Visit note: self-driving two-shelf delivery cart

The customer builds assembly lines and wants to deliver carts with them, under its own name. The carts take crates of parts from the store to the stations, where people now push trolleys. It expects 300 carts a year. This is a middle-priced product: cost counts, but a cart that stops a line costs more.

What it must do:
- Carry 100 kg, 50 kg on each shelf, in crates of 600 x 400 mm, up to 320 mm high.
- Upper shelf 700 to 950 mm above the floor, lower shelf 300 to 400 mm.
- At most 1350 mm long and 720 mm wide over everything; at most 90 kg empty.
- Drive at 1.5 m/s, climb and park on 5 % ramps, and run 3.5 hours on a charge. It charges itself at a dock.
- Turn on the spot, draw up sideways to a station, and leave a dead-end aisle without turning round.
- Find its way without marks on floor or walls.
- Keep all its wheels on the floor over a 3 mm hollow. The halls are dry but dusty.
- Report what was loaded or taken off, to about 5 kg.

People work all round it. There must be a stop button on each side, working to stop category 1 without software. Fully loaded, the cart must then stop from full speed within 0.5 m. It must stay braked without power. It must also stand a sideways push of 300 N at the upper shelf.

The customer's own fitters look after the carts. One of them should be able to change a worn drive part on site in 30 minutes with hand tools.

We would build it in our sheet-metal and machining shop. Our tumbler takes nothing longer than 300 mm, and any moulding tool has to pay for itself at this volume.

**Design reasoning**

**What the loads come to**

I budget 72 kg for the empty cart. It may well come nearer 80 kg, still to be weighed, so I size everything for 180 kg loaded. That is about 440 N on each of four wheels. A 5 % ramp pulls back with 180 x 9.81 x 0.05 = 88 N, and rolling resistance adds some 40 N. If the floor is uneven, two diagonal wheels carry nearly everything, about 880 N each. For side loads I take such a wheel at full grip, with a friction coefficient of 1: 880 N at the floor.

**Moving sideways**

Two driven wheels with castors would turn on the spot, but could not draw up sideways. Mecanum wheels could, but they push through small rollers, which suit neither dust nor floor joints. I choose four wheels that are each driven and steered, 440 mm apart across the cart and 916 mm along it. To spin, they turn to 64 degrees, so that every axle points at the middle. To go sideways they turn to 90. A range of 135 degrees each way covers both, and spares me slip rings. Both ends of the cart are alike, so it leaves a dead end backwards, and the ends share their parts.

Each wheel is a bought 203 mm hub motor of 5 N m rated and 15 N m peak. Four give 4 x 5 / 0.1015 = 197 N, against 128 N on the ramp. At 141 rpm the cart does 1.5 m/s. Each hub holds a spring-applied 5 N m brake, so the cart also parks with 197 N against 88 N.

**A drive unit that also weighs**

Weighing under the shelves would take four cells for each shelf. Put above the wheels, four cells do for both. The steering shaft therefore slides in two needle bearings and pushes up through a thrust bearing, a force plate and four disc springs onto a 1 kN button cell. The springs carry about 140 N under the empty cart, and the payload adds 245 N. After 1.3 mm, at about 690 N, the plate lands on the cell block, and the cell is spared the rest. Downward, a wheel can drop 1.8 mm. Two diagonal wheels dropping that far, while the other two springs give 0.3 mm each, cover a hollow of 4.2 mm.

The side load bends the 25 mm shaft at its lower bearing with 880 N x 235 mm = 207 N m, or 135 MPa. The bearings stand 50 mm apart, so the upper one takes 4.1 kN. The shaft is case-hardened 16MnCr5, because the needles run directly on it. The yoke below is 6 mm S355, folded into a U.

The cell and the angle encoder fill the shaft's upper end, so the steering motor lies beside it and drives by a toothed belt, 16 to 40 teeth. The belt also lets the shaft slide. The motor's 2.6 N m becomes 2.6 x 2.5 x 0.96 = 6.2 N m; I estimate 4 to 5 N m to scrub a loaded tyre round at standstill. Its 75 rpm gives 180 degrees a second. Two eccentric cams set the belt's tension.

The wheel's lead lies as a flat spiral in a drum on the yoke. It winds between 2.35 and 3.1 turns, and these never bend under 45 mm radius, 7.5 times the lead's diameter.

The housing has a bearing seat, ledges and pads at several levels. At 1200 a year I expect a gravity die to pay, so it is A356, cast and then milled. The lower bearing's seat is bored from above together with the upper bridge's dowel holes, so the two bearings line up. A shaft seal, a lid on a foam gasket and a membrane breather keep the dust out.

**Two pans and four posts**

Each shelf is a folded pan of 3 mm 5052 aluminium with welded cross tubes. In 2 mm steel the two pans would weigh about 11 kg more, and take the cart past 90 kg. Drive units, stacked under the deck, put the lower shelf at 342 mm; the upper is at 824 mm. The tray is 850 x 564 mm inside. Below it, 464 mm stays clear under the cross tubes.

The posts are 84 x 19 mm channels in 6061 with 5 mm walls, each on eight M8 screws. A push of 300 N at one corner puts about 143 N on each of the two nearest posts: 143 N x 267 mm = 38 N m, roughly 50 MPa beside the openings for the cables. Snap-on PVC covers close their hollow sides, and two of them take the cables.

The four end caps come from one PC-ABS tool, 1200 mouldings a year. The upper two surround a stereo camera pair each; a flat panel closes the same recess in the lower two. The long sheets don't fit our tumbler, so where hands meet them a chamfer mill breaks their edges by 0.25 mm.

**Power and stopping**

Battery and computers hang between the wheels in a folded box, low and out of the crates' way. The pack is 25.6 V, 36 Ah: 922 Wh, or 3.7 hours at an average of 250 W. All motors at peak, with brakes and logic, take 84 A of its 100 A. It charges through contacts under the box, or by a socket.

Two fans at the box's far end cool it. Through open vents they would draw the halls' dust over the boards, so a foam filter is taped over each of the two vents at the near end. Even if the filters halve the fans' 128 m³/h, the 150 W or so inside warm the air by only 150 / (0.34 x 64) = 7 °C. The fitter changes their mats with the lower end cap off.

A bought two-channel safety relay reads both stop buttons. It drops the brakes in 20 ms and the main contactor after 0.6 s, and the motors brake in between. At 3 m/s² that takes 1.5 x 0.02 + 1.5² / (2 x 3) = 0.41 m.

Three cables run from the box to each end: stop button, lights and cameras. Each has its own plug coding. Every drive unit has one power and one signal plug, of different sizes.

**Putting together and taking apart**

The frames are welded and coated first. The drive units are built on the bench and bolted up from below, then come the box, posts, upper frame, side covers, cameras and end caps. To change a unit, the fitter raises the cart, takes off the lower end cap, undoes four M8 screws and pulls two plugs. For a new battery, the fitter pulls the box's plugs and undoes six screws; it comes down by its handles and slides out on its feet.

**Check against the brief**

- Payload and crates: met by size, as a 600 x 400 mm crate lies lengthwise in 850 x 564 mm, and 320 mm fits under 464; load test with 50 kg a shelf to come. The lower shelf must get a rim: without one, only friction of 3 / 9.81 = 0.31 keeps a crate on it in a 3 m/s² stop.
- Shelf heights: met, 824 and 342 mm.
- Length and width: met, 1218 mm over the end panels and 646 mm over the stop buttons. Driving sideways, the tyres stand 12 mm out past the skirts, still within that width. Skids against tipping will make it 710 mm, which is still allowed. For scanners, (1350 - 1218) / 2 = 66 mm of length is left at each end.
- Mass: about 80 kg by estimate, as drawn. Scanners, stronger brakes, skids, rim and bigger pack have to fit into the 10 kg left; to be weighed.
- Speed: met lengthwise. Sideways I hold it to 0.8 m/s, because with 50 kg on the tray alone it would tip at an estimated 3.6 m/s².
- Ramp, driving and parked without power: met.
- Running time: 3.7 hours by calculation with a new pack, with hardly any reserve; to be tested. Missed with one aged to 80 %, the usual end of its life: 0.8 x 922 / 250 = 2.95 hours. Scanners and stronger brakes have only 922 / 3.5 - 250 = 13 W to live on, so the pack must grow to more than 250 x 3.5 / 0.8 = 1094 Wh, and the battery case has no room for that yet. A full charge at 10 A takes as long again.
- Turning, sideways travel, leaving backwards: met by the steering range. The torque to turn a loaded tyre at standstill is an estimate with little in hand, to be tested. Under 880 N it more than doubles, as the tyre's footprint grows too: up to about 5 x 2^1.5 = 14 N m, over the motor's rating and barely under its peak of 15 N m; how long it may give that is to be settled with its maker.
- Finding its way and its dock: to be tested; the dock isn't drawn yet. Seeing people rests on cameras and software; there is no safety-rated scanner. It needs two, at opposite corners to see all round, on a safety relay that restarts by itself once the way is clear; the present one waits for a go button. Their range has to be worked out, and their place too: the turning tyres fill the corners, so they must stand out past the end caps.
- 3 mm hollow: the travel is enough, 4.2 mm. Whether a wheel with little load on it slides down freely against the belt's friction is to be tested.
- Weighing to 5 kg: to be tested. At standstill the belt's pull makes each shaft stick by up to about 48 N, so the load is read only after the wheels have steered or rolled. The floor must be even too: on two diagonal wheels a full load puts 2 x (140 + 245) = 770 N on each spring stack, and past 690 N the cell reads no more.
- Stop buttons: met for their circuit. There is one on each side, and the relay sets the brakes and then cuts the power without software.
- Stop within 0.5 m: 0.41 m by calculation while the drive boards brake with the motors; to be tested. That braking is software. Without it, or without power, the target is missed: the springs alone need about 0.94 m on the level. The hubs need 16 N m brakes, 631 N in all: even with a 90 kg cart, loaded and down a ramp, (631 + 40 - 93) / 190 = 3.0 m/s², so 1.5 x 0.05 + 1.5² / (2 x 3.0) = 0.45 m. Whether a 203 mm hub can hold such brakes, closing in 50 ms, is to be settled with its maker, and their 24 V supply must grow with them.
- 300 N push: the posts stand it, with 50 of 6061-T6's 240 MPa, and so does the loaded cart while its wheels point lengthwise: 180 x 9.81 x 220 / 868 = 448 N. The 3 mm pan walls behind the posts' bolts have still to be worked out. Missed with the wheels turned sideways, as the brakes then hold only 197 N and the cart rolls; the stronger ones will hold it. Missed too when empty: two wheels lift at 80 x 9.81 x 220 / 868 = 199 N. A wider track would cost aisle width. Two skids a side, just off the floor and 355 mm from the middle, must catch it, and a top-heavy cart braked sideways too: 80 x 9.81 x 355 / 868 = 321 N, at 710 mm overall width. That is narrow, as a cart under 75 kg would still tip and leaning over onto the skids costs some more, so its weight and their gap to the floor, on ramps too, have to be checked.
- Drive change in 30 minutes: to be tested.
- Dust: to be tested. The drive units are sealed, and the equipment box takes its air through foam filters. How soon these clog, and how much dust still comes in under the box's lid, which has no gasket, is part of the test.
- Cost: not costed. Whether the die and the moulding tools pay for themselves has to be worked out before they are ordered.

**Next steps**

1. Draw scanners, 16 N m brakes, skids, the lower rim and a bigger pack into the model below, which has none of them yet; all five hold up its release. Draw the dock too.
2. Weigh the cart, then test the stop with dead drive boards and the push with empty shelves.

design.py (build123d, millimetres) builds the pieces and their assembly, and ends with product, the parts list, where each made piece names the folder of its shop programs. Its other words: bodies: what moves as one, the first standing still; joins: how the copies of a body hold; joints: a tree, each at 0 in the pose drawn; stops: copies that meet at the end of a range; couples: gears, screws, belts and cables; rolls: how it runs on the floor; springs: their two ends; cables: drawn only; order: each copy with the way it comes from, and how far; show: about six seconds of the product at work; along: threaded on before the wire is fixed; carries: the load of its use; yearly: how many are made in a year; spec: the ratings, loads, sizes and flows of such a product; drives: what moves each axis; tools: tool points with their payload. Part 1 of 5:

FILE: design.py
"""Autonomous two-shelf cart on four swerve drives. x runs across, y along, z up; but for the belly box, the cart is the same when turned half round about z."""

import functools
import math

from build123d import *


# Frames
SHEET, SHEET_R = 3, 4  # frame sheet and its inside bend radius
THIN, THIN_R = 2, 2.5  # cover sheet and its inside bend radius
SEAM = 0.5  # between covers
EDGE_BREAK = 0.25  # on the cut edges of large sheets that hands meet
FRAME_X, FRAME_Y = 285, 515  # outer faces of both frames
INNER_X, INNER_Y = FRAME_X - SHEET, FRAME_Y - SHEET
DECK_Z, DECK_LOW = 342, 245
TRAY_Z, RIM_Z, TOP_Z = 824, 868, 887
TRAY_Y, RAMP_Y = 425, 350  # the tray's end walls; where the rim starts to rise
TUBE_W, TUBE_H, TUBE_WALL = 25, 20, 2
TUBE_Z = DECK_Z - SHEET - TUBE_H
TRAY_TUBE_W, TRAY_TUBE_H, TRAY_TUBE_YS = 30, 15, (-240, 0, 240)
TUBE_L, DECK_TUBE_L = 550, 554
TUBE_PLUG_HEAD, TUBE_PLUG_L = 3, 13
HARNESS_NOTCH_W, HARNESS_NOTCH_Z = 210, -30
BUTTON_NOTCH_X, BUTTON_NOTCH_W, BUTTON_NOTCH_H = 240, 40, 45

# Posts
POST_Y, POST_W, POST_D = 470, 84, 19
POST_WALL = 5  # a side push of 300 N on the tray leaves 50 MPa in the flanges beside the cable window
POST_TOP = 880
POST_BOLT_Y = 27
LOW_BOLT_ZS, HIGH_BOLT_ZS = (260, 310), (843, 871)
POST_GROOVE_X, POST_GROOVE_W, POST_GROOVE_D = 3, 4, 1.5
WAY_Z, WAY_W, WAY_D, WAY_R = 284, 18, POST_D - POST_WALL, 4  # the cables' notch in one flange, between the lower bolts
POST_LANE_X, POST_CLIP_ZS = 9.5, (400, 740)  # the cables' way up a post
COVER_WALL, COVER_R, COVER_BARB = 2, 4, 0.8
COVER_PLAY, BARB_PLAY = 0.35, 0.6  # room for the powder coat and for the scatter of both extrusions

# Sides
SIDE_X = 309
SKIRT_LOW, SKIRT_R, SKIRT_LIP = 235, 4, 18
SKIRT_SCREW_Z, SIDE_SCREW_YS = 290, (-345, -115, 115, 345)
RAIL_X, RAIL_SCREW_Z, RAIL_WALL = 304, 848, 2
RAIL_SECTION = ((0, RIM_Z), (8, RIM_Z), (19, 861), (19, 835), (8, 813), (-6, 813))  # out from the tray's side
CORNER_LOW, CORNER_BEVEL, CORNER_WALL = 803, 6, 2
CORNER_LEAN = 3  # of the cover's open lower edge, where the mould's halves shut on each other
BUTTON_Z, BUTTON_HOLE, BUTTON_WAY, BUTTON_BACK, BUTTON_TRAVEL = 855, 16.2, 24, 30, 3
BUTTON_SEAT, BUTTON_SEAT_WALL = 26, 1.5  # a tube behind the button passes a blow on it to the post
CORNER_SCREW_Z, CORNER_BOSS = 857, 6.6
BUTTON_WAY_LOW, BUTTON_WAY_R, SEAT_NOTCH = 21, 6, (8, 18)  # the cables pass under the button, through post, tray wall and a notch in that tube
PILOT = 2.3  # for 2.9 mm tapping screws

# End caps, from the middle of their upper back edge, the front toward -y
CAP_D, CAP_H, CAP_WALL, CAP_R = 91, 88, 3, 6
CAP_SLOPE, CAP_DRAFT = 7, 2
CAP_BLEND, CAP_ROOT = 1.5, 1.2  # round each pocket's floor, and round its root inside the cap
CAP_ANGLE, CAP_CHEEK = 35, 17  # the corner faces, and the straight side behind them
CAP_FRONT_X = SIDE_X - (CAP_D - CAP_CHEEK) / math.tan(math.radians(CAP_ANGLE))
CHIN_H, CHIN_X, CHIN_D, CHIN_SIDE = 114, 268, 66, 30
BAY = ((-102, -24), (-84, -80), (84, -80), (102, -24))  # the camera recess
BAY_D, BAY_R, BAY_DRAFT = 22, 8, 6
SCOOP = ((116, -60), (100, -110), (170, -110), (150, -60))  # beside the camera recess
ARCH = ((222, -68), (208, -110), (300, -110), (274, -68))  # under each light
SCOOP_D, SCOOP_R = 13, 6
WELLS, WELL = ((-182, -27), (182, -27)), 15
SCOOP_SCREWS = tuple((side * x, -74) for side in (-1, 1) for x in (122, 144))  # a pair in each scoop
CAP_SCREWS = WELLS + SCOOP_SCREWS
CAMERA_X, CAMERA_Z, CAMERA_HOLE = 62, -56, 30
BEZEL_T, BEZEL_RIM = 3, 5
LIGHT_Z, LIGHT_SHIFT = -34, 4
LENS_L, LENS_W, LENS_H, LENS_R, LENS_WALL = 98, 28, 5, 7, 2
SHADE_L, SHADE_W, SHADE_T = 78, 9, 0.5
WINDOW_L, WINDOW_W = 68, 18
LENS_BOSS, LENS_BOSS_X, LENS_PILOT_L = 6, 41, 7
HOOD_X, HOOD_INSET = 289, 5
HOOD_STUDS = [(x, y) for x in (-200, 200) for y in (-448, -496)]

# Wheels and yokes, about the steering axis, +y toward the middle of the cart
WHEEL_X, WHEEL_Y = 220, 458
WHEEL_D, TYRE_W, TYRE_R, HUB_D, HUB_W = 203, 50, 18, 150, 58
AXLE_Z = WHEEL_D / 2
AXLE, AXLE_FLATS, AXLE_PLAY, AXLE_L, AXLE_WASHER = 12, 10, 0.2, 128, 2.5  # M12 hub motor axle
FORK_GAP, YOKE_T, YOKE_R, YOKE_W = 78, 6, 8, 68
YOKE_TOP, YOKE_KNEE, YOKE_TIP_R = 214, 165, 20
STOP_R, STOP_PIN, STOP_PIN_L, STOP_SLOT, STOP_SLOT_D = 24.5, 8, 18, 9, 6  # the motor's peak bends the pin with 100 MPa
LEAD_D, DRUM_R, DRUM_WALL, DRUM_DRAFT = 6, 84, 2, 0.15  # the wheel's lead lies as a spiral in a drum on the yoke
DRUM_Z, DRUM_TOP, DRUM_SLOT, DRUM_SLOT_ANGLES = YOKE_TOP + DRUM_WALL, 222.4, 6.6, (100, 116)
LOOP_R, LEAD_R = DRUM_R - DRUM_WALL - DRUM_SLOT / 2, 7.5 * LEAD_D  # the spiral's outer and inner end
DRUM_SCREWS = [(x, y) for x in (-24, 24) for y in (-24, 24)]
DRUM_COVER_Z, DRUM_COVER_LOW, DRUM_COVER_GAP, DRUM_WELL = 224, 217.6, 1, 8.4  # 6.7 to 9.8 over the drum's floor as the wheel slides, so no turn can cross another
CLAMP_W, CLAMP_T, CLAMP_REACH, CLAMP_Z, CLAMP_BOSS, CLAMP_PILOT_L = 10, 1.2, 11, 205, 6.6, 7  # a P-clip under the drum grips the lead
RISER_OFF, RISER_Y, RISER_ZS = 4.2, LOOP_R, (148, CLAMP_Z + CLAMP_T + LEAD_D / 2)  # the lead runs up inside a leg and slants past its edge
RISER_SLANT = math.degrees(math.atan2(RISER_Y, RISER_ZS[1] - RISER_ZS[0]))
LEAD_CLIPS, CLIP_HOLE = ((0, 134, 0), (22, RISER_ZS[0] + 22 / math.tan(math.radians(RISER_SLANT)), RISER_SLANT)), 6.5  # y, z and slant
STEER_RANGE = 135

# Drive housing, in the same frame
HOUSING_X, HOUSING_OUT, HOUSING_IN, HOUSING_LOW, HOUSING_TOP = 55, -53, 197, 229, TUBE_Z
HOUSING_WALL, HOUSING_END_WALL, HOUSING_FLOOR, HOUSING_R = 4, 7, 5, 8
CAST_DRAFT, CAST_STOCK, CAST_R = 1.5, 1.5, 2
FLOOR_Z, PARTING_Z = HOUSING_LOW + HOUSING_FLOOR, HOUSING_TOP + CAST_STOCK
MOUNT_X, MOUNT_YS, COLUMN, PILLAR = 44, (-43, 186), 11.5, 14  # a pillar on each corner bears on the frame
COLUMN_R, MOUTH_R = 10.5, 5
UNIT_TUBE_YS = (-41, MOUNT_YS[1])
UNIT_SCREWS = [(x, MOUNT_YS[1]) for x in (-MOUNT_X, MOUNT_X)]  # two M8 from below, outside the sweep of tyre and drum
END_PAD_Y, END_PAD_W, END_PAD_LOW, END_PAD_STOCK, END_SCREW_Z, END_SCREW_TAP = WHEEL_Y - INNER_Y, 16, 288, 2, 298, 18  # and two through the frame's end member
RIB_L = UNIT_TUBE_YS[1] - UNIT_TUBE_YS[0] - TUBE_W
UNIT_LID_T, GASKET_T, GASKET_SQUEEZE, LID_HOLES = 2, 3, 1, (14.6, 16.6)  # the frame's tubes and ribs press the lid onto its gasket
DOME_W, DOME_YS, DOME_TOP, DOME_R = 59, (-27.5, 172.5), 337.5, 5  # between them the lid rises over the cell block
HOUSING_RIM = TUBE_Z - UNIT_LID_T - GASKET_T + GASKET_SQUEEZE
DRUM_COVER_SCREWS, DRUM_COVER_TAP = ((-42, -40), (42, -40), (0, 62)), 11
MOUNT_SINK, MOUNT_SINK_D = 7, 14
LEAD_IN = 0.5
BLEND = 1  # inside the corners of lid, drum and drum cover; their outsides take one wall more
BOSS_LOW, BOSS_TOP, BOSS_OUT, BOSS_IN, BOSS_LIP = 222, 243.8, 66, 46, 29
LEDGE_X, LEDGE_W, LEDGE_Z, LEDGE_CUT = 38.5, 46, 277, 49.2
PAD_X, PAD_YS, PAD_D, PAD_Z = 41, (100, 140), 15, 274  # seats of the motor plate
LEAD_TURN, LEAD_RISE = 19, 45  # the lead leaves the drum cover's hub on a tangent and rises through the floor
GROMMET_Y, GROMMET_HOLE, GROMMET_LIP = 30, 22, (2, 1.5)  # along that tangent; the hole passes the lead's plugs
GROMMET_PLACE = Rot(0, 0, LEAD_TURN) * Pos(LEAD_R, GROMMET_Y, HOUSING_LOW)
WALL_Z = 280  # level from which the holes in both end walls are placed
SOCKET_X, SOCKET_HOLE, SOCKET_BACK, PLUG_L, M12_PLUG_L = 17, 16.2, 14, 32, 40
CODINGS = {"A": 90, "B": 150, "D": 210, "X": 330}  # M12 sockets: drive signals, lights, stop button and cameras each take their own plug only
END_PLATE_W, END_PLATE_H, END_PLATE_Z, END_PLATE_T = 58, 56, 282, 3
END_RIB_X, END_RIB_W, END_RIB_H = 11, 4, 7
END_PLATE_SCREWS = [(x, z) for x in (-21, 21) for z in (-19, 19)]
SERVICE_HOLE = 20  # for the key to the pulley's set screw
BREATHER, BREATHER_D, BREATHER_H = 12, 16, 12  # M12 x 1, between the ribs and over the service hole

# Steering shaft and load cell stack
SHAFT, SHAFT_PLAY, SHAFT_TOP, SHAFT_PEG = 25, 0.01, 295.5, 2.8
FLANGE_D, FLANGE_T, FLANGE_ROOT, FLANGE_PCD, FLANGE_NOTCH = 50, 6, 1, 38, 8.4  # four M6 hold it on the yoke, and the stop pin clocks it
FLANGE_SCREWS = [tuple(place.position)[:2] for place in PolarLocations(FLANGE_PCD / 2, 4, 45)]
SHAFT_FOOT, SHAFT_FOOT_L, CENTRE_HOLE = 16, 4, 5  # the pilot in the yoke; the shaft is ground between centres
NEEDLE_OD, NEEDLE_L, NEEDLE_SEAT, SEAL_L = 32, 16, 31.97, 4  # HK2516 and G25x32x4
SEAL_Z, LOW_NEEDLE_Z, HIGH_NEEDLE_Z = 222.3, 227.3, 277.3
THRUST_BORE, THRUST_OD, THRUST_H, THRUST_BALL = 17, 30, 9, 4.762  # 51103
KEY_W, KEY_H, KEY_L, KEY_DEPTH, KEY_Z = 8, 7, 25, 4, 260  # DIN 6885
GROOVE_D, GROOVE_W, CIRCLIP_T = 23.9, 1.3, 1.2  # DIN 471
FORCE_D, FORCE_T, FORCE_PIN, FORCE_PIN_L, FORCE_PEG, FORCE_CHAMFER = 31.9, 5, 12, 4, 17.8, 0.3
DISC_OD, DISC_ID, DISC_T, DISCS, STACK_H = 25, 12.2, 0.9, 4, 6.15  # DIN 2093 B25, 6.4 free: 140 N under the empty cart, 690 N at the stop
CELL_D, CELL_H = 25, 10
LIFT_GAP, SHOCK_GAP = 1.8, 1.3  # the preload screw shares them out; the wheels drop far enough for a floor that is 4 mm out of flat
FORCE_Z = SHAFT_TOP + THRUST_H
STACK_Z = FORCE_Z + FORCE_T
CELL_Z = STACK_Z + STACK_H
BRIDGE_X, BRIDGE_L, BRIDGE_WING, BRIDGE_TOP, TOWER_W = 48.5, 50, 10, 313, 46
BRIDGE_SCREWS = [(x, y) for x in (-44, 44) for y in (-15, 15)]
BRIDGE_DOWELS, DOWEL, DOWEL_L = ((-44, 0), (44, 0)), 4, 12
BLOCK_TOP, BLOCK_POCKET, BLOCK_POCKET_Z, BLOCK_SINK, BLOCK_SLOT = 334, 25.4, 326, 5, 6
BLOCK_SINK_D, CELL_LEAD_Z = 8, 319
BLOCK_TAP, BRIDGE_TAP, PAD_TAP, CAM_TAP, DOWEL_SEAT = 13, 15, 15, 12, 9  # depths of blind holes
BLOCK_SCREWS = [(x, y) for x in (-17, 17) for y in (-17, 17)]
PRELOAD, PRELOAD_L = 10, 8  # M10 x 1
MAGNET_D, MAGNET_H, MAGNET_STEM, MAGNET_STEM_L, MAGNET_HOLE_L = 10, 3.5, 3, 7, 9  # the encoder's magnet stands on the shaft's end
READER_D, READER_TOP, READER_GAP, READER_NOSE, READER_LEAD = 14, 3, 1, 3, 2.5  # its reader lies in the force plate and rides up and down with it
GUIDE_PIN, GUIDE_PIN_L, GUIDE_PIN_IN, GUIDE_SLOT, GUIDE_SLOT_D = 3, 12, 6.5, 3.03, 10.5  # a pin in a slot of the bridge holds the plate's angle within 0.1 degrees
BOND_GAP = 0.05  # for retaining compound

# Steering belt, HTD 5M
PITCH, BELT_TEETH, BELT_W, BELT_BACK, BELT_PLD = 5, 80, 15, 1.168, 0.572
BELT_TOOTH = ((0.58, 1.942), (1.069, 1.608), (1.436, 0.969), (1.8, 0))
BIG_TEETH, SMALL_TEETH, BIG_HUB, SMALL_HUB = 40, 16, 44, 22
BIG_R, SMALL_R = (teeth * PITCH / (2 * math.pi) for teeth in (BIG_TEETH, SMALL_TEETH))
MOTOR_Y = 128.58  # the centre distance of this belt
BELT_ANGLE = math.asin((BIG_R - SMALL_R) / MOTOR_Y)
PULLEY_Z, PULLEY_FLANGE, PULLEY_FACE, PULLEY_HUB_L = BOSS_TOP + LIFT_GAP, 1, 18, 8
PULLEY_L = 2 * PULLEY_FLANGE + PULLEY_FACE + PULLEY_HUB_L
SET_SCREW_Z = PULLEY_Z + PULLEY_L - PULLEY_HUB_L / 2
BELT_Z = PULLEY_Z + PULLEY_FLANGE + PULLEY_FACE / 2 + (SHOCK_GAP - LIFT_GAP) / 2
MOTOR_PULLEY_Z = PULLEY_Z - 1
GROOVE_Z = PULLEY_Z + PULLEY_L
GEARBOX, GEARBOX_END, CAN_D, CAN_L = (42, 58, 40), 18, 40, 56
MOTOR_SHAFT, MOTOR_SHAFT_L, MOTOR_PILOT = 10, 32, 16
MOTOR_KEY, MOTOR_KEY_L, MOTOR_KEY_DEPTH, MOTOR_KEY_Z = 3, 22, 1.8, 260  # DIN 6885
GEARBOX_SCREWS = [(x, y) for x in (-16, 16) for y in (-35, 13)]
MOTOR_PLATE_YS, MOTOR_SLOT = (84, 149), 5
MOTOR_Z = PAD_Z + SHEET
CAM_D, CAM_THROW, CAM_KEY = 18, MOTOR_SLOT / 2, 3.2  # two eccentrics, turned by 3 mm keys, push the motor plate squarely back until the belt is taut
CAM_X, CAM_Y = PAD_X - 2, MOTOR_PLATE_YS[0] - CAM_D / 2
CAM_SCREWS = ((-CAM_X, CAM_Y), (CAM_X, CAM_Y))
GUARD_R, GUARD_L, GUARD_TOP, GUARD_FOOT, GUARD_FOOT_L, GUARD_FOOT_AT = 21, 68, 268, 22, 22, 48
GUARD_HOLE, GUARD_NOTCH = 12, (8, 10)
GUARD_SCREW = 14  # in from the leg

# Boards
PCB, PCB_HOLE, PCB_R = 1.6, 3.2, 2
DRIVE_BOARD, DRIVE_BOARD_Z, DRIVE_BOARD_GAP = (92, 72), 275, 25
DRIVE_BOARD_HOLES = [(x, y) for x in (-27, 27) for y in (-30, 30)]
DRIVE_PORTS = {"wheel": (35, 12), "hall": (36.5, 23), "steering": (-38, 14), "encoder": (14.5, 32), "cell": (-14, 32), "signal": (0, 32), "power": (-4, 12)}
BOARD_PLUG, BOARD_PLUG_END = (10.2, 25, 5.2), 17.5  # an XT30 pair as mated, lying on the board's back with its wires upward
BOARD_PLUG_HOLES, BOARD_PLUG_HOLE = ((-2.5, -5.7), (2.5, -5.7)), 2.7
WHEEL_PEGS, RESISTOR_PEGS, PEG_HOLE = ((-8, -2.3), (8, -2.3)), ((-6.2, -2.3), (6.2, -2.3)), 3  # of the Mega-Fit headers
LIGHT_BOARD, LIGHT_PORT_X = (94, 24), 16
LIGHT_BOARD_HOLES = ((-LENS_BOSS_X, 0), (LENS_BOSS_X, 0))
POWER_BOARD, POWER_BOARD_AT, POWER_BOARD_GAP = (170, 80), (28, 268), 20  # on the tub's left wall, at y and z, with its fuses toward the wall
POWER_BOARD_HOLES = [(x, y) for x in (-80, 0, 80) for y in (-35, 35)]
OUTLET_XS, OUTLET_Y = (-57, -21, 21, 57), 29
POWER_PORTS = {
    "bus": (-74, -2), "battery": (-74, -22), "logic": (-56, -12), "converter": (-20, 5), "resistor": (75, 4), "safety": (-32, -21), "regulator": (-56, 4), "thermostat": (76, -22),
    "coil": (-54, -33), "stop a": (-38, -33), "stop b": (-26, -33), "release": (-12, -33), "lights a": (14, -33), "lights b": (30, -33), "pack": (46, -33), "data": (60, -33),
}
WALL_HOLES = {  # x, y and diameter in the housing's inboard and outboard wall
    True: [(x, 0, SOCKET_HOLE) for x in (-SOCKET_X, SOCKET_X)] + [(x, y + DRIVE_BOARD_Z - WALL_Z, 3.4) for x, y in DRIVE_BOARD_HOLES],
    False: [(0, SET_SCREW_Z - WALL_Z, SERVICE_HOLE)] + [(x, y + END_PLATE_Z - WALL_Z, 4) for x, y in END_PLATE_SCREWS],
}

# Cameras
BAR, BAR_SEAT = (166, 34, 18), 2
BAR_SCREWS, BAR_DOWELS = ((-18, 6), (18, 6)), ((-33, 6), (33, 6))
BAR_DOWEL_HOLE, BAR_DOWEL_SLOT = 4.2, 6  # one dowel locates, the other clocks
CAMERA_BODY, CAMERA_L, BARREL, BARREL_L = 34, 44, 28, 26
CAMERA_SCREW_Z, CAMERA_SINK, CAMERA_SINK_D = 10, 6, 5
NET_SWITCH, NET_SWITCH_AT, NET_SWITCH_HOLES = (60, 44, 40), (-142, -42), ((-22, 0), (22, 0))  # beside each camera pair, inside the cap
NET_SWITCH_SCREWS = [(NET_SWITCH_AT[0] + x, NET_SWITCH_AT[1] + z) for x, z in NET_SWITCH_HOLES]

# Belly box
BELLY_X, BELLY_Y, BELLY_LOW, BELLY_KNEE, BELLY_FLOOR_X = 112, 450, 130, 165, 98
BELLY_FLANGE, BELLY_SCREW_X = 19, 123  # the flanges pass between the drum covers when the box is lowered
RIVET_HEAD = 1.5
SEAT_Z = TUBE_Z - RIVET_HEAD
LID_T, LID_SCREWS = 1, [(x, y) for x in (-BELLY_SCREW_X, BELLY_SCREW_X) for y in (-420, 420)]
BELLY_TOP, BELLY_FLOOR = SEAT_Z - LID_T, BELLY_LOW + THIN
BELLY_SCREW_YS = (MOUNT_YS[1] - WHEEL_Y, 0, WHEEL_Y - MOUNT_YS[1])
UNIT_NUT_XS = [side * WHEEL_X + x for side in (-1, 1) for x in (-MOUNT_X, MOUNT_X)]
PORT_XS, PORT_Z = (-85, 55, 85), 294  # stop, light and camera sockets in each end wall
HANDLE_X, HANDLE_PITCH, HANDLE_D, HANDLE_H = -15, 64, 8, 35
HANDLE_PLATE, HANDLE_PLATE_R = (84, 32), 5
HANDLE_SCREWS = [(HANDLE_X + x, PORT_Z) for x in (-HANDLE_PITCH / 2, HANDLE_PITCH / 2)]
SWITCH_AT, SWITCH_HOLE, RELEASE_AT = (0, 162), 22.3, (-60, 162)  # isolator and brake release lie below the cap's chin, where they are seen and reached from the end
FOOT_D, FOOT_H, FEET = 25, 26, [(x, y) for x in (-75, 75) for y in (-415, 415)]  # the lowered box slides on them, clear of its charge contacts
FAN, FAN_T, FAN_PITCH, FAN_HOLE, FAN_X, FAN_Z = 80, 25, 71.5, 4.4, 44, 228
VENT_W, VENT_PITCH = 5, 9
FILTER, FILTER_T = 84, 10  # over the near end's vents, where the fans' air comes in
HATCH, HATCH_WINDOW, HATCH_AT = (180, 62), (148, 49), (POWER_BOARD_AT[0], POWER_BOARD_AT[1] + 2.5)  # behind the left skirt, over the power board's fuses
HATCH_HOLES = [(y, z) for y in (-82, 82) for z in (-16, 16)]
BLOCK_AT_Y, BLOCK_AT_Z, SIDE_BLOCK = 20, 198, (22, 44, 20)
SIDE_BLOCK_SCREWS, SIDE_BLOCK_HOLE = ((-BLOCK_AT_Y, 15), (BLOCK_AT_Y, 15)), 18
SHOE, SHOE_Y, CONTACT = (60, 70, 22), 30, (14, 56, 6)
CONTACTS = [(side * SHOE[0] / 4, 0, SHOE[2]) for side in (-1, 1)]
SHOE_SCREWS, SHOE_HOLE = ((-20, SHOE_Y), (20, SHOE_Y)), 12
CASE_X, CASE_YS, CASE_TOP, DIVIDER_Y = 94, (-392, -68), 272, -332
CASE_NOTCH, CASE_NOTCH_XS, CASE_NOTCH_YS = (26, 18), (-42, 42), (-360, -250, -125)  # in the top edges of its end and side walls
CASE_SCREWS = [(x, y) for x in (-72, 72) for y in (-300, -104)]
BATTERY, BATTERY_Y, BATTERY_POLE_X, BATTERY_POLE_Z = (171, 247, 158), -200, 60, 285
BATTERY_LOOP, BATTERY_LOOP_Y = (130, 20, 5), 80  # two webbing loops lift it out
PAD, PAD_R, PAD_PITCH, PAD_SQUEEZE, SIDE_PAD_Z = (40, 160, 6), 4, 130, 1.5, 200  # the strap squeezes those above and below; those at the sides leave 0.5 of play
BATTERY_Z = BELLY_FLOOR + THIN + PAD[2] - PAD_SQUEEZE
STRAP_W, STRAP_LOW, STRAP_SCREW_Z, STRAP_ACCESS = 40, 238, 252, 12  # screw and driver pass a plugged hole in each wall of the tub
CONTACTOR_H, FUSE_H, POLE_X, POLE_H, ISOLATOR_L, ISOLATOR_W = 58, 36, 12, 8, 36, 42
CONTACTOR_AT, FUSE_AT, SWITCHGEAR_HOLES = (-44, -361), (44, -361), ((-28, 0), (28, 0))
SWITCHGEAR_BASE = (68, 34, 10)
BOOT_GRIP = 0.055  # the terminal boots' bores are this much under their studs
SWITCHGEAR_SCREWS = [(x + u, y + v) for x, y in (CONTACTOR_AT, FUSE_AT) for u, v in SWITCHGEAR_HOLES]
FLOOR_UNITS = {"relay": ((99, 22.5, 114), (42, 102)), "resistor": ((66, 48, 26), (-55, 84)), "diode": ((66, 40, 20), (-50, -32)), "regulator": ((66, 40, 22), (52, -32))}  # size and place
FLOOR_HOLES = ((-26, 0), (26, 0))
FLOOR_SCREWS = [(x + u, y + v) for _, (x, y) in FLOOR_UNITS.values() for u, v in FLOOR_HOLES]
PLATE_XS, PLATE_YS, PLATE_Z, UPRIGHT_Y, UPRIGHT_TOP = (-88, 88), (122, 404), 142, 224, 284
PLATE_FEET = [(x, y) for x in (-76, 70) for y in (134, 392)]
CPU, CPU_AT, CPU_PITCH, CPU_GAP = 120, (-26, 318), 108, 10
GPU, GPU_AT, GPU_PITCH, GPU_GAP = (168, 105, 38), (314, 224), (156, 93), 8
IMU, IMU_AT = (66, 66, 45), (-48, 190)
CONVERTER, CONVERTER_AT, MODULE_HOLES = (74, 74, 32), (34, 184), ((-24, -24), (24, 24))
MODULE_SCREWS = [(x + u, y + v) for x, y in (IMU_AT, CONVERTER_AT) for u, v in MODULE_HOLES]
CPU_SCREWS = [(CPU_AT[0] + a * CPU_PITCH / 2, CPU_AT[1] + b * CPU_PITCH / 2) for a in (-1, 1) for b in (-1, 1)]
GPU_SCREWS = [(GPU_AT[0] + a * GPU_PITCH[0] / 2, GPU_AT[1] + b * GPU_PITCH[1] / 2) for a in (-1, 1) for b in (-1, 1)]

# Fasteners, by thread size
CLEAR = {3: 3.4, 4: 4.5, 5: 5.5, 6: 6.6, 8: 9}
PITCHES = {3: 0.5, 4: 0.7, 5: 0.8, 6: 1, 8: 1.25}
SOCKET_HEAD = {3: (5.5, 2.5), 4: (7, 3), 5: (8.5, 4), 6: (10, 5), 8: (13, 6)}  # ISO 4762: head, key
BUTTON_HEAD = {4: (7.6, 2.2, 2.5), 5: (9.5, 2.75, 3), 6: (10.5, 3.3, 4)}  # ISO 7380: head, height, key
SUNK_HEAD = {6: (13.44, 3.72, 4)}  # ISO 10642: head, height, key
CLINCH = {4: (5.4, 7.9, 2), 5: (6.4, 8.7, 2), 8: (10.5, 12.7, 5.5)}  # hole, body, height
STANDOFF = {3: 4.2, 4: 7.1, 5: 7.1}  # hole
RIVET_NUT = {6: (9, 13, 14, 7), 8: (11, 16, 16.5, 8)}  # hole, head, length behind the head, thread
HEXAGON = {3: 5.5, 5: 8}
CAP_SPACER, HOOD_SPACER, HOOD_WASHER = CAP_D - SCOOP_D - CAP_WALL, 60, 2

# Load on the tray
CARTON = (398, 360, 127)
CARTON_PLACES = ((-52, -160, -3), (-52, -165, -2), (-62, -175, 1))  # x, y and turn

UP = (Align.CENTER, Align.CENTER, Align.MIN)
DOWN = (Align.CENTER, Align.CENTER, Align.MAX)
SIDES = (-1, 1)


def tan(degrees):
    return math.tan(math.radians(degrees))


def bent_strip(points, t, r):
    """The section of a bent sheet t thick: points run along its middle, r is the inside radius."""
    with BuildSketch() as strip:
        with BuildLine():
            FilletPolyline(*points, radius=r + t / 2)
        trace(line_width=t)
    return strip.sketch


def rounded_outline(points, r, grow=0):
    """A polygon with round corners, grown evenly all round."""
    with BuildSketch() as outline:
        Polygon(*points, align=None)
        fillet(outline.vertices(), r)
        if grow:
            offset(amount=grow)
    return outline.sketch


def blind_hole(d, depth):
    """Down from each of the locations in force; a thread is drawn at its major diameter."""
    Cylinder(d / 2, depth, align=DOWN, mode=Mode.SUBTRACT)


def chin_outline(x, low, inset):
    return rounded_outline(((-x, 20 - CAP_H), (CHIN_SIDE - x, -low), (x - CHIN_SIDE, -low), (x, 20 - CAP_H)), CAP_R, -inset)


def button_window():
    """About the button's axis; the cables pass through its lower end."""
    r = BUTTON_WAY / 2
    with BuildSketch() as window:
        with BuildLine():
            FilletPolyline((-r, 0), (-r, -BUTTON_WAY_LOW), (r, -BUTTON_WAY_LOW), (r, 0), radius=BUTTON_WAY_R)
            ThreePointArc((r, 0), (0, r), (-r, 0))
        make_face()
    return window.sketch


def post_bolts(heights):
    return [(end * POST_Y + side * POST_BOLT_Y, z) for end in SIDES for side in SIDES for z in heights]


# ---------------------------------------------------------------- frames


def make_lower_deck():
    x, z = FRAME_X - SHEET / 2, DECK_Z - SHEET / 2
    with BuildPart() as deck:
        with BuildSketch(Plane.XZ):
            add(bent_strip([(-x, DECK_LOW), (-x, z), (x, z), (x, DECK_LOW)], SHEET, SHEET_R))
        extrude(amount=FRAME_Y, both=True)
        with BuildSketch(Plane.YZ):
            with Locations(*post_bolts(LOW_BOLT_ZS)):
                Circle(CLINCH[8][0] / 2)
            with Locations(*[(y, SKIRT_SCREW_Z) for y in SIDE_SCREW_YS]):
                Circle(STANDOFF[5] / 2)
        extrude(amount=FRAME_X, both=True, mode=Mode.SUBTRACT)
    return deck.part


def make_upper_tray():
    x, z = FRAME_X - SHEET / 2, TRAY_Z - SHEET / 2
    with BuildPart() as tray:
        with BuildSketch(Plane.XZ):
            add(bent_strip([(-x, TOP_Z), (-x, z), (x, z), (x, TOP_Z)], SHEET, SHEET_R))
        extrude(amount=INNER_Y, both=True)
        with BuildSketch(Plane.YZ):
            Polygon((-TRAY_Y, TOP_Z), (-RAMP_Y, RIM_Z), (RAMP_Y, RIM_Z), (TRAY_Y, TOP_Z), align=None)
            with Locations(*post_bolts(HIGH_BOLT_ZS)):
                Circle(CLINCH[8][0] / 2)
            with Locations(*post_bolts([CORNER_SCREW_Z])):
                Circle(CLEAR[3] / 2)
            with Locations((-POST_Y, BUTTON_Z), (POST_Y, BUTTON_Z)):
                add(button_window())
            with Locations(*[(y, RAIL_SCREW_Z) for y in SIDE_SCREW_YS]):
                Circle(STANDOFF[5] / 2)
        extrude(amount=FRAME_X, both=True, mode=Mode.SUBTRACT)
        with BuildSketch(Plane.XY.offset(TRAY_Z)):
            with Locations(*[(x, end * y) for x, y in HOOD_STUDS for end in SIDES]):
                Circle(CLEAR[5] / 2)
        extrude(amount=-SHEET, mode=Mode.SUBTRACT)
    return tray.part


def make_lower_end_member():
    """Flat in x and y, with its origin at the cap's. The notches pass the drive units' end plates and the harness."""
    with BuildPart() as member:
        with BuildSketch() as plate:
            with Locations((0, -SHEET)):
                Rectangle(2 * INNER_X, DECK_Z - SHEET - SKIRT_LOW, align=(Align.CENTER, Align.MAX))
            fillet(plate.vertices(), SHEET_R + 0.5)
            with Locations(*[(side * WHEEL_X, END_PLATE_Z + END_PLATE_H / 2 + 3 - DECK_Z) for side in SIDES]):
                RectangleRounded(END_PLATE_W + 4, CHIN_H, 2, align=(Align.CENTER, Align.MAX), mode=Mode.SUBTRACT)
            with Locations((0, HARNESS_NOTCH_Z)):
                RectangleRounded(HARNESS_NOTCH_W, CHIN_H, 6, align=(Align.CENTER, Align.MAX), mode=Mode.SUBTRACT)
            with Locations(*CAP_SCREWS):
                Circle(5 / 2, mode=Mode.SUBTRACT)
            with Locations(*[(x, END_SCREW_Z - DECK_Z) for x in UNIT_NUT_XS]):
                Circle(CLEAR[8] / 2, mode=Mode.SUBTRACT)
        extrude(amount=SHEET)
    return member.part


def make_upper_end_member():
    """Closes the back of the upper cap and carries the camera bar."""
    with BuildPart() as member:
        with BuildSketch():
            Rectangle(2 * FRAME_X, CAP_H + 2, align=(Align.CENTER, Align.MAX))
            add(chin_outline(CHIN_X, CHIN_H, 1))
            with Locations(*[(side * BUTTON_NOTCH_X, 0) for side in SIDES]):
                RectangleRounded(BUTTON_NOTCH_W, 2 * BUTTON_NOTCH_H, 6, mode=Mode.SUBTRACT)
            with Locations(*CAP_SCREWS):
                Circle(5 / 2, mode=Mode.SUBTRACT)
            with Locations(*[(x, CAMERA_Z + z) for x, z in BAR_SCREWS]):
                Circle(CLINCH[5][0] / 2, mode=Mode.SUBTRACT)
            with Locations(*NET_SWITCH_SCREWS):
                Circle(CLEAR[4] / 2, mode=Mode.SUBTRACT)
            with Locations((0, CAMERA_Z)):
                with Locations(BAR_DOWELS[0]):
                    Circle(BAR_DOWEL_HOLE / 2, mode=Mode.SUBTRACT)
                with Locations(BAR_DOWELS[1]):
                    SlotOverall(BAR_DOWEL_SLOT, BAR_DOWEL_HOLE, mode=Mode.SUBTRACT)
        extrude(amount=SHEET)
    return member.part


def frame_tube(w, h, length, holes=()):
    """A cross tube along x, standing on z = 0; holes are (x, diameter) in its lower wall."""
    with BuildPart() as tube:
        with BuildSketch(Plane.YZ):
            with Locations((0, h / 2)):
                RectangleRounded(w, h, TUBE_WALL + 1)
                RectangleRounded(w - 2 * TUBE_WALL, h - 2 * TUBE_WALL, 1, mode=Mode.SUBTRACT)
        extrude(amount=length / 2, both=True)
        for x, d in holes:
            with Locations((x, 0, 0)):
                Cylinder(d / 2, TUBE_WALL + 1, align=UP, mode=Mode.SUBTRACT)
    return tube.part


def make_deck_tube():
    return frame_tube(TUBE_W, TUBE_H, DECK_TUBE_L, [(x, RIVET_NUT[8][0]) for x in UNIT_NUT_XS] + [(side * BELLY_SCREW_X, RIVET_NUT[6][0]) for side in SIDES])


def make_end_tube():
    return frame_tube(TUBE_W, TUBE_H, DECK_TUBE_L)


def make_deck_rib():
    return frame_tube(TUBE_W, TUBE_H, RIB_L)


def make_tray_tube():
    return frame_tube(TRAY_TUBE_W, TRAY_TUBE_H, TUBE_L)


def post_section():
    """A channel with its web on x = 0, open toward +x; the cover's barbs catch in the grooves."""
    with BuildSketch() as section:
        Rectangle(POST_D, POST_W, align=(Align.MIN, Align.CENTER))
        with Locations((POST_WALL, 0)):
            Rectangle(POST_D, POST_W - 2 * POST_WALL, align=(Align.MIN, Align.CENTER), mode=Mode.SUBTRACT)
        fillet(section.vertices().filter_by(lambda v: abs(v.X - POST_WALL) < 0.01), 1)
        fillet(section.vertices().filter_by(lambda v: abs(v.Y) > POST_W / 2 - 0.01), 2)
        with Locations(*[(POST_GROOVE_X + POST_GROOVE_W / 2, side * POST_W / 2) for side in SIDES]):
            Rectangle(POST_GROOVE_W, 2 * POST_GROOVE_D, mode=Mode.SUBTRACT)
    return section.sketch


def make_post():
    with BuildPart() as post:
        with BuildSketch(Plane.XY.offset(DECK_LOW)):
            add(post_section())
        extrude(amount=POST_TOP - DECK_LOW)
        with BuildSketch(Plane.YZ):
            with Locations(*[(side * POST_BOLT_Y, z) for side in SIDES for z in LOW_BOLT_ZS + HIGH_BOLT_ZS]):
                Circle(CLEAR[8] / 2)
            with Locations(*[(side * POST_BOLT_Y, CORNER_SCREW_Z) for side in SIDES]):
                Circle(CLEAR[3] / 2)
            with Locations((0, BUTTON_Z)):
                add(button_window())
        extrude(amount=POST_WALL, mode=Mode.SUBTRACT)
        with BuildSketch(Plane.XZ):
            with Locations((POST_D, WAY_Z)):
                RectangleRounded(2 * WAY_D, WAY_W, WAY_R)
        extrude(amount=-POST_W, mode=Mode.SUBTRACT)
    return post.part


def post_cover_section():
    half, barb = POST_W / 2 + COVER_PLAY, POST_GROOVE_X + POST_GROOVE_W - BARB_PLAY
    tip = POST_GROOVE_X + COVER_PLAY
    with BuildSketch() as section:
        Polygon((tip, 0), (POST_D + COVER_WALL, 0), (POST_D + COVER_WALL, half + COVER_WALL), (tip, half + COVER_WALL), align=None)
        fillet(section.vertices().group_by(Axis.X)[-1].sort_by(Axis.Y)[-1], COVER_R)
        with BuildSketch(mode=Mode.SUBTRACT) as room:
            Polygon((tip, 0), (POST_D, 0), (POST_D, half), (barb, half), (barb, half - COVER_PLAY - COVER_BARB), (tip, half + COVER_PLAY), align=None)
            fillet(room.vertices().group_by(Axis.X)[-1].sort_by(Axis.Y)[-1], COVER_R - COVER_WALL)
        mirror(about=Plane.XZ)
    return section.sketch


def make_post_cover():
    with BuildPart() as cover:
        with BuildSketch():
            add(post_cover_section())
        extrude(amount=CORNER_LOW - SEAM - DECK_Z)
    return cover.part


# ---------------------------------------------------------------- sides


def make_skirt():
    x, top, low = SIDE_X - THIN / 2, DECK_Z - THIN / 2, SKIRT_LOW + THIN / 2
    with BuildPart() as skirt:
        with BuildSketch(Plane.XZ):
            add(bent_strip([(FRAME_X + SEAM, top), (x, top), (x, low), (SIDE_X - SKIRT_LIP, low)], THIN, SKIRT_R))
        extrude(amount=FRAME_Y - SEAM, both=True)
        with Locations(*[(SIDE_X, end * (POST_Y + POST_W / 2 - 0.5), DECK_Z) for end in SIDES]):
            Box(POST_W, 2 * POST_W, 2 * (SKIRT_R + THIN), mode=Mode.SUBTRACT)
        with BuildSketch(Plane.YZ.offset(SIDE_X)):
            with Locations(*[(y, SKIRT_SCREW_Z) for y in SIDE_SCREW_YS]):
                Circle(CLEAR[5] / 2)
        extrude(amount=-THIN, mode=Mode.SUBTRACT)
    return skirt.part


def rail_section():
    with BuildSketch() as section:
        with BuildLine():
            FilletPolyline(*RAIL_SECTION, radius=2 * RAIL_WALL)
            offset(amount=RAIL_WALL, side=Side.RIGHT)
        make_face()
    return section.sketch


def make_side_rail():
    with BuildPart() as rail:
        with BuildSketch(Plane.XZ):
            add(rail_section())
        extrude(amount=TRAY_Y, both=True)
        with BuildSketch(Plane.YZ.offset(RAIL_X - FRAME_X)):
            with Locations(*[(y, RAIL_SCREW_Z) for y in SIDE_SCREW_YS]):
                Circle(CLEAR[5] / 2)
        extrude(amount=-RAIL_WALL, mode=Mode.SUBTRACT)
    return rail.part


def corner_body(inset):
    """The corner cover's outside, or a surface that lies inset inside it. Its back is x = 0 and the button's axis is x."""
    depth, top, low = SIDE_X - FRAME_X - inset, TOP_Z - SEAM - BUTTON_Z - inset, CORNER_LOW - BUTTON_Z - inset
    with BuildPart() as body:
        with BuildSketch(Plane.YZ):
            with Locations((0, (top + low) / 2)):
                Rectangle(FRAME_Y - TRAY_Y - 2 * (inset + SEAM), top - low)
        extrude(amount=depth, taper=1)
        chamfer(body.faces().sort_by(Axis.X)[-1].edges().sort_by(Axis.Z)[-1], CORNER_BEVEL - 0.6 * inset)
        fillet(body.edges().filter_by(lambda e: e.center().X > 1 and e.center().Z > low + 2), CORNER_WALL + 0.5 - inset)
        split(bisect_by=Plane((0, 0, low), z_dir=(-tan(CORNER_LEAN), 0, 1)), keep=Keep.TOP)
    return body.part


def make_corner_cover():
    depth = SIDE_X - FRAME_X
    with BuildPart() as cover:
        add(corner_body(0))
        add(corner_body(CORNER_WALL), mode=Mode.SUBTRACT)
        with Locations(*[Location((POST_WALL, side * POST_BOLT_Y, CORNER_SCREW_Z - BUTTON_Z), (0, 90, 0)) for side in SIDES]):
            Cone(CORNER_BOSS / 2 - 0.3, CORNER_BOSS / 2, depth - POST_WALL - 1, align=UP)
            Cone(PILOT / 2 + 0.1, PILOT / 2 - 0.1, depth - POST_WALL - CORNER_WALL, align=UP, mode=Mode.SUBTRACT)
        with Locations(Location((POST_WALL, 0, 0), (0, 90, 0))):
            seat, long = BUTTON_SEAT / 2, depth - POST_WALL - CORNER_WALL
            Cone(seat + BUTTON_SEAT_WALL - 0.2, seat + BUTTON_SEAT_WALL, long, align=UP)
            Cone(seat + 0.2, seat, long, align=UP, mode=Mode.SUBTRACT)
        with BuildSketch(Plane.YZ.offset(POST_WALL)):
            with Locations((0, -BUTTON_SEAT / 2)):
                Rectangle(SEAT_NOTCH[1], BUTTON_SEAT / 2)
        extrude(amount=SEAT_NOTCH[0], taper=1, mode=Mode.SUBTRACT)
        with Locations(Location((depth, 0, 0), (0, 90, 0))):
            Cylinder(BUTTON_HOLE / 2, 2 * CORNER_WALL, mode=Mode.SUBTRACT)
    return cover.part


# ---------------------------------------------------------------- end caps


def cap_pocket(points, r, depth, draft, inset, floor=None):
    """A drafted pocket from the cap's front, grown by inset; floor is a slanted plane that ends it sooner."""
    with BuildPart() as pocket:
        for y in (-2, depth + inset):
            with BuildSketch(Plane.XZ.offset(CAP_D - y)):
                add(rounded_outline(points, r, inset - y * tan(draft)))
        loft(ruled=True)
        if floor:
            split(bisect_by=floor, keep=Keep.TOP)
        fillet(pocket.faces().sort_by(Axis.Y)[-1].edges(), CAP_BLEND + inset)
    return pocket.part


def cap_well(x, z, inset):
    """A screw's well in the cap's front, grown by inset."""
    with BuildPart() as well:
        with Locations(Location((x, -CAP_D, z), (-90, 0, 0))):
            Cone(WELL / 2 + inset, WELL / 2 + inset - 0.4, SCOOP_D + inset, align=UP)
        fillet(well.faces().sort_by(Axis.Y)[-1].edges(), CAP_BLEND + inset)
    return well.part


def light_plane(side, out=0):
    """On a corner face at the middle of its light, z outward and y up."""
    middle = Vector(side * (SIDE_X + CAP_FRONT_X) / 2, -(CAP_CHEEK + CAP_D) / 2, LIGHT_Z)
    turn = math.radians(CAP_ANGLE)
    along = Vector(math.cos(turn), side * math.sin(turn), 0)
    return Plane(middle - along * side * LIGHT_SHIFT, along, (side * math.sin(turn), -math.cos(turn), 0)).offset(out)


@functools.cache
def cap_body(inset):
    """The cap's outside, or a surface that lies inset inside it."""
    with BuildPart() as chin:
        for y, low in ((0, CHIN_H), (CHIN_D, CAP_H - 2)):
            with BuildSketch(Plane.XZ.offset(y)):
                add(chin_outline(CHIN_X - y * 1.2, low, inset))
        loft(ruled=True)
    pockets = [cap_pocket(BAY, BAY_R, BAY_D, BAY_DRAFT, inset)] + [cap_well(x, z, inset) for x, z in WELLS]
    for side in SIDES:
        pockets.append(cap_pocket([(side * x, z) for x, z in SCOOP][::side], SCOOP_R, SCOOP_D, CAP_DRAFT, inset))
        pockets.append(cap_pocket([(side * x, z) for x, z in ARCH][::side], SCOOP_R, CAP_D - CAP_WALL - 1, CAP_DRAFT, inset, light_plane(side, -SCOOP_D * 0.8 - inset)))
    with BuildPart() as body:
        with BuildSketch(Plane.YZ):
            Polygon((0, -inset), (inset - CAP_D, -inset - (CAP_D - inset) * tan(CAP_SLOPE)), (inset - CAP_D, inset - CAP_H), (0, inset - CAP_H - CAP_D * tan(CAP_DRAFT)), align=None)
        extrude(amount=SIDE_X, both=True)
        for side in SIDES:
            split(bisect_by=Plane((side * (SIDE_X - inset), 0, 0), z_dir=(side, -tan(CAP_DRAFT), 0)), keep=Keep.BOTTOM)
            split(bisect_by=light_plane(side, -inset), keep=Keep.BOTTOM)
        fillet(body.edges().filter_by(lambda e: e.center().Y < -1), CAP_R - inset)
        for pocket in pockets:
            add(pocket, mode=Mode.SUBTRACT)
            if inset == CAP_WALL:
                fillet(body.edges(Select.NEW), CAP_ROOT)
        add(chin.part)
    return body.part


def make_end_cap():
    skew = CAP_WALL * tan(CAP_ANGLE)
    with BuildPart() as cap:
        add(cap_body(0))
        add(cap_body(CAP_WALL), mode=Mode.SUBTRACT)
        with Locations(*[Location((x, SCOOP_D - CAP_D, z), (-90, 0, 0)) for x, z in CAP_SCREWS]):
            Cylinder(CLEAR[5] / 2, CAP_WALL, align=UP, mode=Mode.SUBTRACT)
        with Locations(*[Location((side * CAMERA_X, BAY_D - CAP_D, CAMERA_Z), (-90, 0, 0)) for side in SIDES]):
            Cylinder(CAMERA_HOLE / 2, CAP_WALL, align=UP, mode=Mode.SUBTRACT)
        for side in SIDES:
            with BuildSketch(light_plane(side)):  # the window runs along the mould's pull; the slots beyond its ends locate the lens
                RectangleRounded(WINDOW_L, WINDOW_W, 3)
                with Locations(*[(x - side * skew / 2, y) for x, y in LIGHT_BOARD_HOLES]):
                    SlotCenterToCenter(skew, LENS_BOSS + 0.4)
            extrude(amount=math.hypot(CAP_WALL, skew), dir=(0, 1, 0), mode=Mode.SUBTRACT)
    return cap.part


def make_blank_panel():
    with BuildPart() as panel:
        with BuildSketch():
            add(rounded_outline(BAY, BAY_R, BEZEL_RIM))
        extrude(amount=BEZEL_T)
    return panel.part


def make_camera_bezel():
    with BuildPart() as bezel:
        with BuildSketch():
            add(rounded_outline(BAY, BAY_R, BEZEL_RIM))
            add(rounded_outline(BAY, BAY_R), mode=Mode.SUBTRACT)
        extrude(amount=BEZEL_T)
    return bezel.part


def lens_body(inset):
    with BuildPart() as body:
        with BuildSketch():
            RectangleRounded(LENS_L - 2 * inset, LENS_W - 2 * inset, LENS_R - inset)
        extrude(amount=LENS_H - inset, taper=3)
        fillet(body.faces().sort_by(Axis.Z)[-1].edges(), LENS_WALL + 0.5 - inset)
    return body.part


def make_lens():
    """Its rim lies on the cap; the light board, screwed to its bosses, bears on the wall's other side."""
    with BuildPart() as lens:
        add(lens_body(0))
        add(lens_body(LENS_WALL), mode=Mode.SUBTRACT)
        with BuildSketch(Plane.XY.offset(LENS_H)):
            RectangleRounded(SHADE_L + 0.4, SHADE_W + 0.4, 1.2)
        extrude(amount=-SHADE_T, mode=Mode.SUBTRACT)
        with Locations((-LENS_BOSS_X, 0, -CAP_WALL), (LENS_BOSS_X, 0, -CAP_WALL)):
            Cone(LENS_BOSS / 2 - 0.1, LENS_BOSS / 2, CAP_WALL + LENS_H - LENS_WALL, align=UP)
            Cylinder(PILOT / 2, LENS_PILOT_L, align=UP, mode=Mode.SUBTRACT)
    return lens.part


def make_lens_shade():
    """Masks the middle of an upper light, so that it shows as a ring and doesn't dazzle."""
    with BuildPart() as shade:
        with BuildSketch():
            RectangleRounded(SHADE_L, SHADE_W, 1)
        extrude(amount=SHADE_T)
    return shade.part

def make_cap_top():
    """End wall of the tray, flat top and sloped nose in one, with its origin at the upper cap's."""
    back, reach = FRAME_Y - TRAY_Y, CAP_D - HOOD_INSET
    slope = Plane((0, 0, 0), (1, 0, 0), (0, -tan(CAP_SLOPE), 1))
    crease = -SHEET / 2 * tan(CAP_SLOPE / 2)
    front = slope.from_local_coords((0, -reach, SHEET / 2))
    corner_y = CAP_CHEEK + (SIDE_X - HOOD_X) * tan(CAP_ANGLE) - HOOD_INSET
    with BuildPart() as top:
        with BuildSketch(Plane.YZ):
            add(bent_strip([(back - SHEET / 2, TRAY_Z - TOP_Z + 0.5), (back - SHEET / 2, SHEET / 2), (crease, SHEET / 2), (front.Y, front.Z)], SHEET, SHEET_R))
        extrude(amount=HOOD_X, both=True)
        for side in SIDES:
            with BuildSketch(slope):
                Polygon(*[(side * x, y) for x, y in ((HOOD_X, -corner_y), (HOOD_X - (reach - corner_y) / tan(CAP_ANGLE), -reach), (HOOD_X, -reach))][::side], align=None)
            extrude(amount=SHEET, mode=Mode.SUBTRACT)
            with Locations((side * (INNER_X - 0.5 + CAP_R + 2), back, 0)):
                Box(2 * CAP_R + 4, 2 * (SHEET + SHEET_R), 2 * CHIN_H, mode=Mode.SUBTRACT)
        fillet(top.edges().filter_by(Axis.Y).group_by(Axis.Z)[0], SHEET_R + 1)
    return top.part


def make_carton():
    with BuildPart() as carton:
        Box(*CARTON, align=UP)
        fillet(carton.edges(), 4)
    return carton.part


def make_camera_bar():
    """Its back is z = 0; each camera lies in a seat across it."""
    with BuildPart() as bar:
        Box(*BAR, align=UP)
        with Locations((-CAMERA_X, 0, BAR[2]), (CAMERA_X, 0, BAR[2])):
            Box(CAMERA_BODY + 0.2, BAR[1], 2 * BAR_SEAT, mode=Mode.SUBTRACT)
        with Locations(*BAR_SCREWS):
            Cylinder(CLEAR[5] / 2, BAR[2], align=UP, mode=Mode.SUBTRACT)
        with Locations(*BAR_DOWELS):
            Cylinder(DOWEL / 2 - 0.01, BAR[2], align=UP, mode=Mode.SUBTRACT)
        with GridLocations(2 * CAMERA_X, 2 * CAMERA_SCREW_Z, 2, 2):
            Cylinder(CLEAR[3] / 2, BAR[2], align=UP, mode=Mode.SUBTRACT)
            Cylinder(CAMERA_SINK / 2, CAMERA_SINK_D, align=UP, mode=Mode.SUBTRACT)
    return bar.part


# ---------------------------------------------------------------- drive unit


def end_wall(inboard):
    """On the outside of one of the housing's drafted end walls, at WALL_Z: z outward and y up."""
    way = 1 if inboard else -1
    y = (HOUSING_IN if inboard else HOUSING_OUT) - way * (PARTING_Z - WALL_Z) * tan(CAST_DRAFT)
    return Plane((0, y, WALL_Z), (-way, 0, 0), (0, way, -tan(CAST_DRAFT)))


def guard_leg(side):
    """Where a leg of the belt guard leaves its bow, on the housing's floor: y runs along the leg, toward the motor."""
    return Location((0, MOTOR_Y, FLOOR_Z), (0, 0, side * math.degrees(BELT_ANGLE))) * Pos(side * GUARD_R, 0, 0)


def guard_screws():
    return [guard_leg(side) * Pos(-side * GUARD_SCREW, -GUARD_FOOT_AT, 0) for side in SIDES]


def pillars():
    return [(side * MOUNT_X, y) for side in SIDES for y in MOUNT_YS]


def housing_outline():
    with BuildSketch() as outline:
        with Locations((0, (HOUSING_IN + HOUSING_OUT) / 2)):
            RectangleRounded(2 * HOUSING_X, HOUSING_IN - HOUSING_OUT, HOUSING_R)
    return outline.sketch


def housing_mouth():
    """Inside the walls, and round the four corner columns."""
    with BuildSketch() as mouth:
        with Locations((0, HOUSING_OUT + HOUSING_END_WALL)):
            Rectangle(2 * (HOUSING_X - HOUSING_WALL), HOUSING_IN - HOUSING_OUT - HOUSING_WALL - HOUSING_END_WALL, align=(Align.CENTER, Align.MIN))
        with Locations(*[(x + math.copysign(COLUMN, x), y + math.copysign(COLUMN, y)) for x, y in pillars()]):
            RectangleRounded(4 * COLUMN, 4 * COLUMN, COLUMN_R, mode=Mode.SUBTRACT)
        fillet(mouth.vertices().group_by(Axis.X)[0] + mouth.vertices().group_by(Axis.X)[-1], MOUTH_R)
    return mouth.sketch


@functools.cache
def housing_casting():
    """The housing as it leaves the die, with stock on the faces that are machined."""
    with BuildPart() as outside:
        with BuildSketch(Plane.XY.offset(PARTING_Z)):
            add(housing_outline())
        extrude(amount=HOUSING_LOW - PARTING_Z, taper=CAST_DRAFT)
        with BuildSketch(Plane.XY.offset(PARTING_Z)):
            with Locations(*[(side * MOUNT_X, END_PAD_Y - END_PAD_STOCK) for side in SIDES]):
                RectangleRounded(END_PAD_W, COLUMN, CAST_R, align=(Align.CENTER, Align.MIN))
        extrude(amount=END_PAD_LOW - PARTING_Z, taper=CAST_DRAFT)
        with Locations((0, 0, BOSS_LOW - CAST_STOCK)):
            Cone(BOSS_OUT / 2, BOSS_OUT / 2 + 0.5, HOUSING_LOW - BOSS_LOW + CAST_STOCK, align=UP)
        fillet(outside.edges().filter_by(lambda e: abs(e.center().Z - HOUSING_LOW) < 0.01), CAST_R)
    with BuildPart() as room:
        with BuildSketch(Plane.XY.offset(PARTING_Z)):
            add(housing_mouth())
        extrude(amount=FLOOR_Z - PARTING_Z, taper=CAST_DRAFT)
        with BuildSketch(Plane.XY.offset(LEDGE_Z + CAST_STOCK)):
            with Locations(*[(side * (LEDGE_X + COLUMN), 0) for side in SIDES]):
                RectangleRounded(2 * COLUMN, LEDGE_W, 4)
        extrude(amount=FLOOR_Z - 1 - LEDGE_Z - CAST_STOCK, taper=-CAST_DRAFT, mode=Mode.SUBTRACT)
        with BuildSketch(Plane.XY.offset(PAD_Z + CAST_STOCK)):
            with Locations(*[(side * (PAD_X + PAD_D / 2), y) for side in SIDES for y in (CAM_Y, *PAD_YS)]):
                SlotCenterToCenter(PAD_D, PAD_D)
        extrude(amount=FLOOR_Z - 1 - PAD_Z - CAST_STOCK, taper=-CAST_DRAFT, mode=Mode.SUBTRACT)
        with Locations((0, 0, FLOOR_Z)):
            Cone(BOSS_IN / 2 + 0.5, BOSS_IN / 2, BOSS_TOP + CAST_STOCK - FLOOR_Z, align=UP, mode=Mode.SUBTRACT)
        fillet(room.edges().filter_by(lambda e: abs(e.center().Z - FLOOR_Z) < 0.01), CAST_R)
        with Locations((0, 0, BOSS_LOW - CAST_STOCK)):
            Cone(BOSS_LIP / 2 - 2, BOSS_LIP / 2 - 1, BOSS_TOP - BOSS_LOW + 2 * CAST_STOCK, align=UP)
    return outside.part, room.part
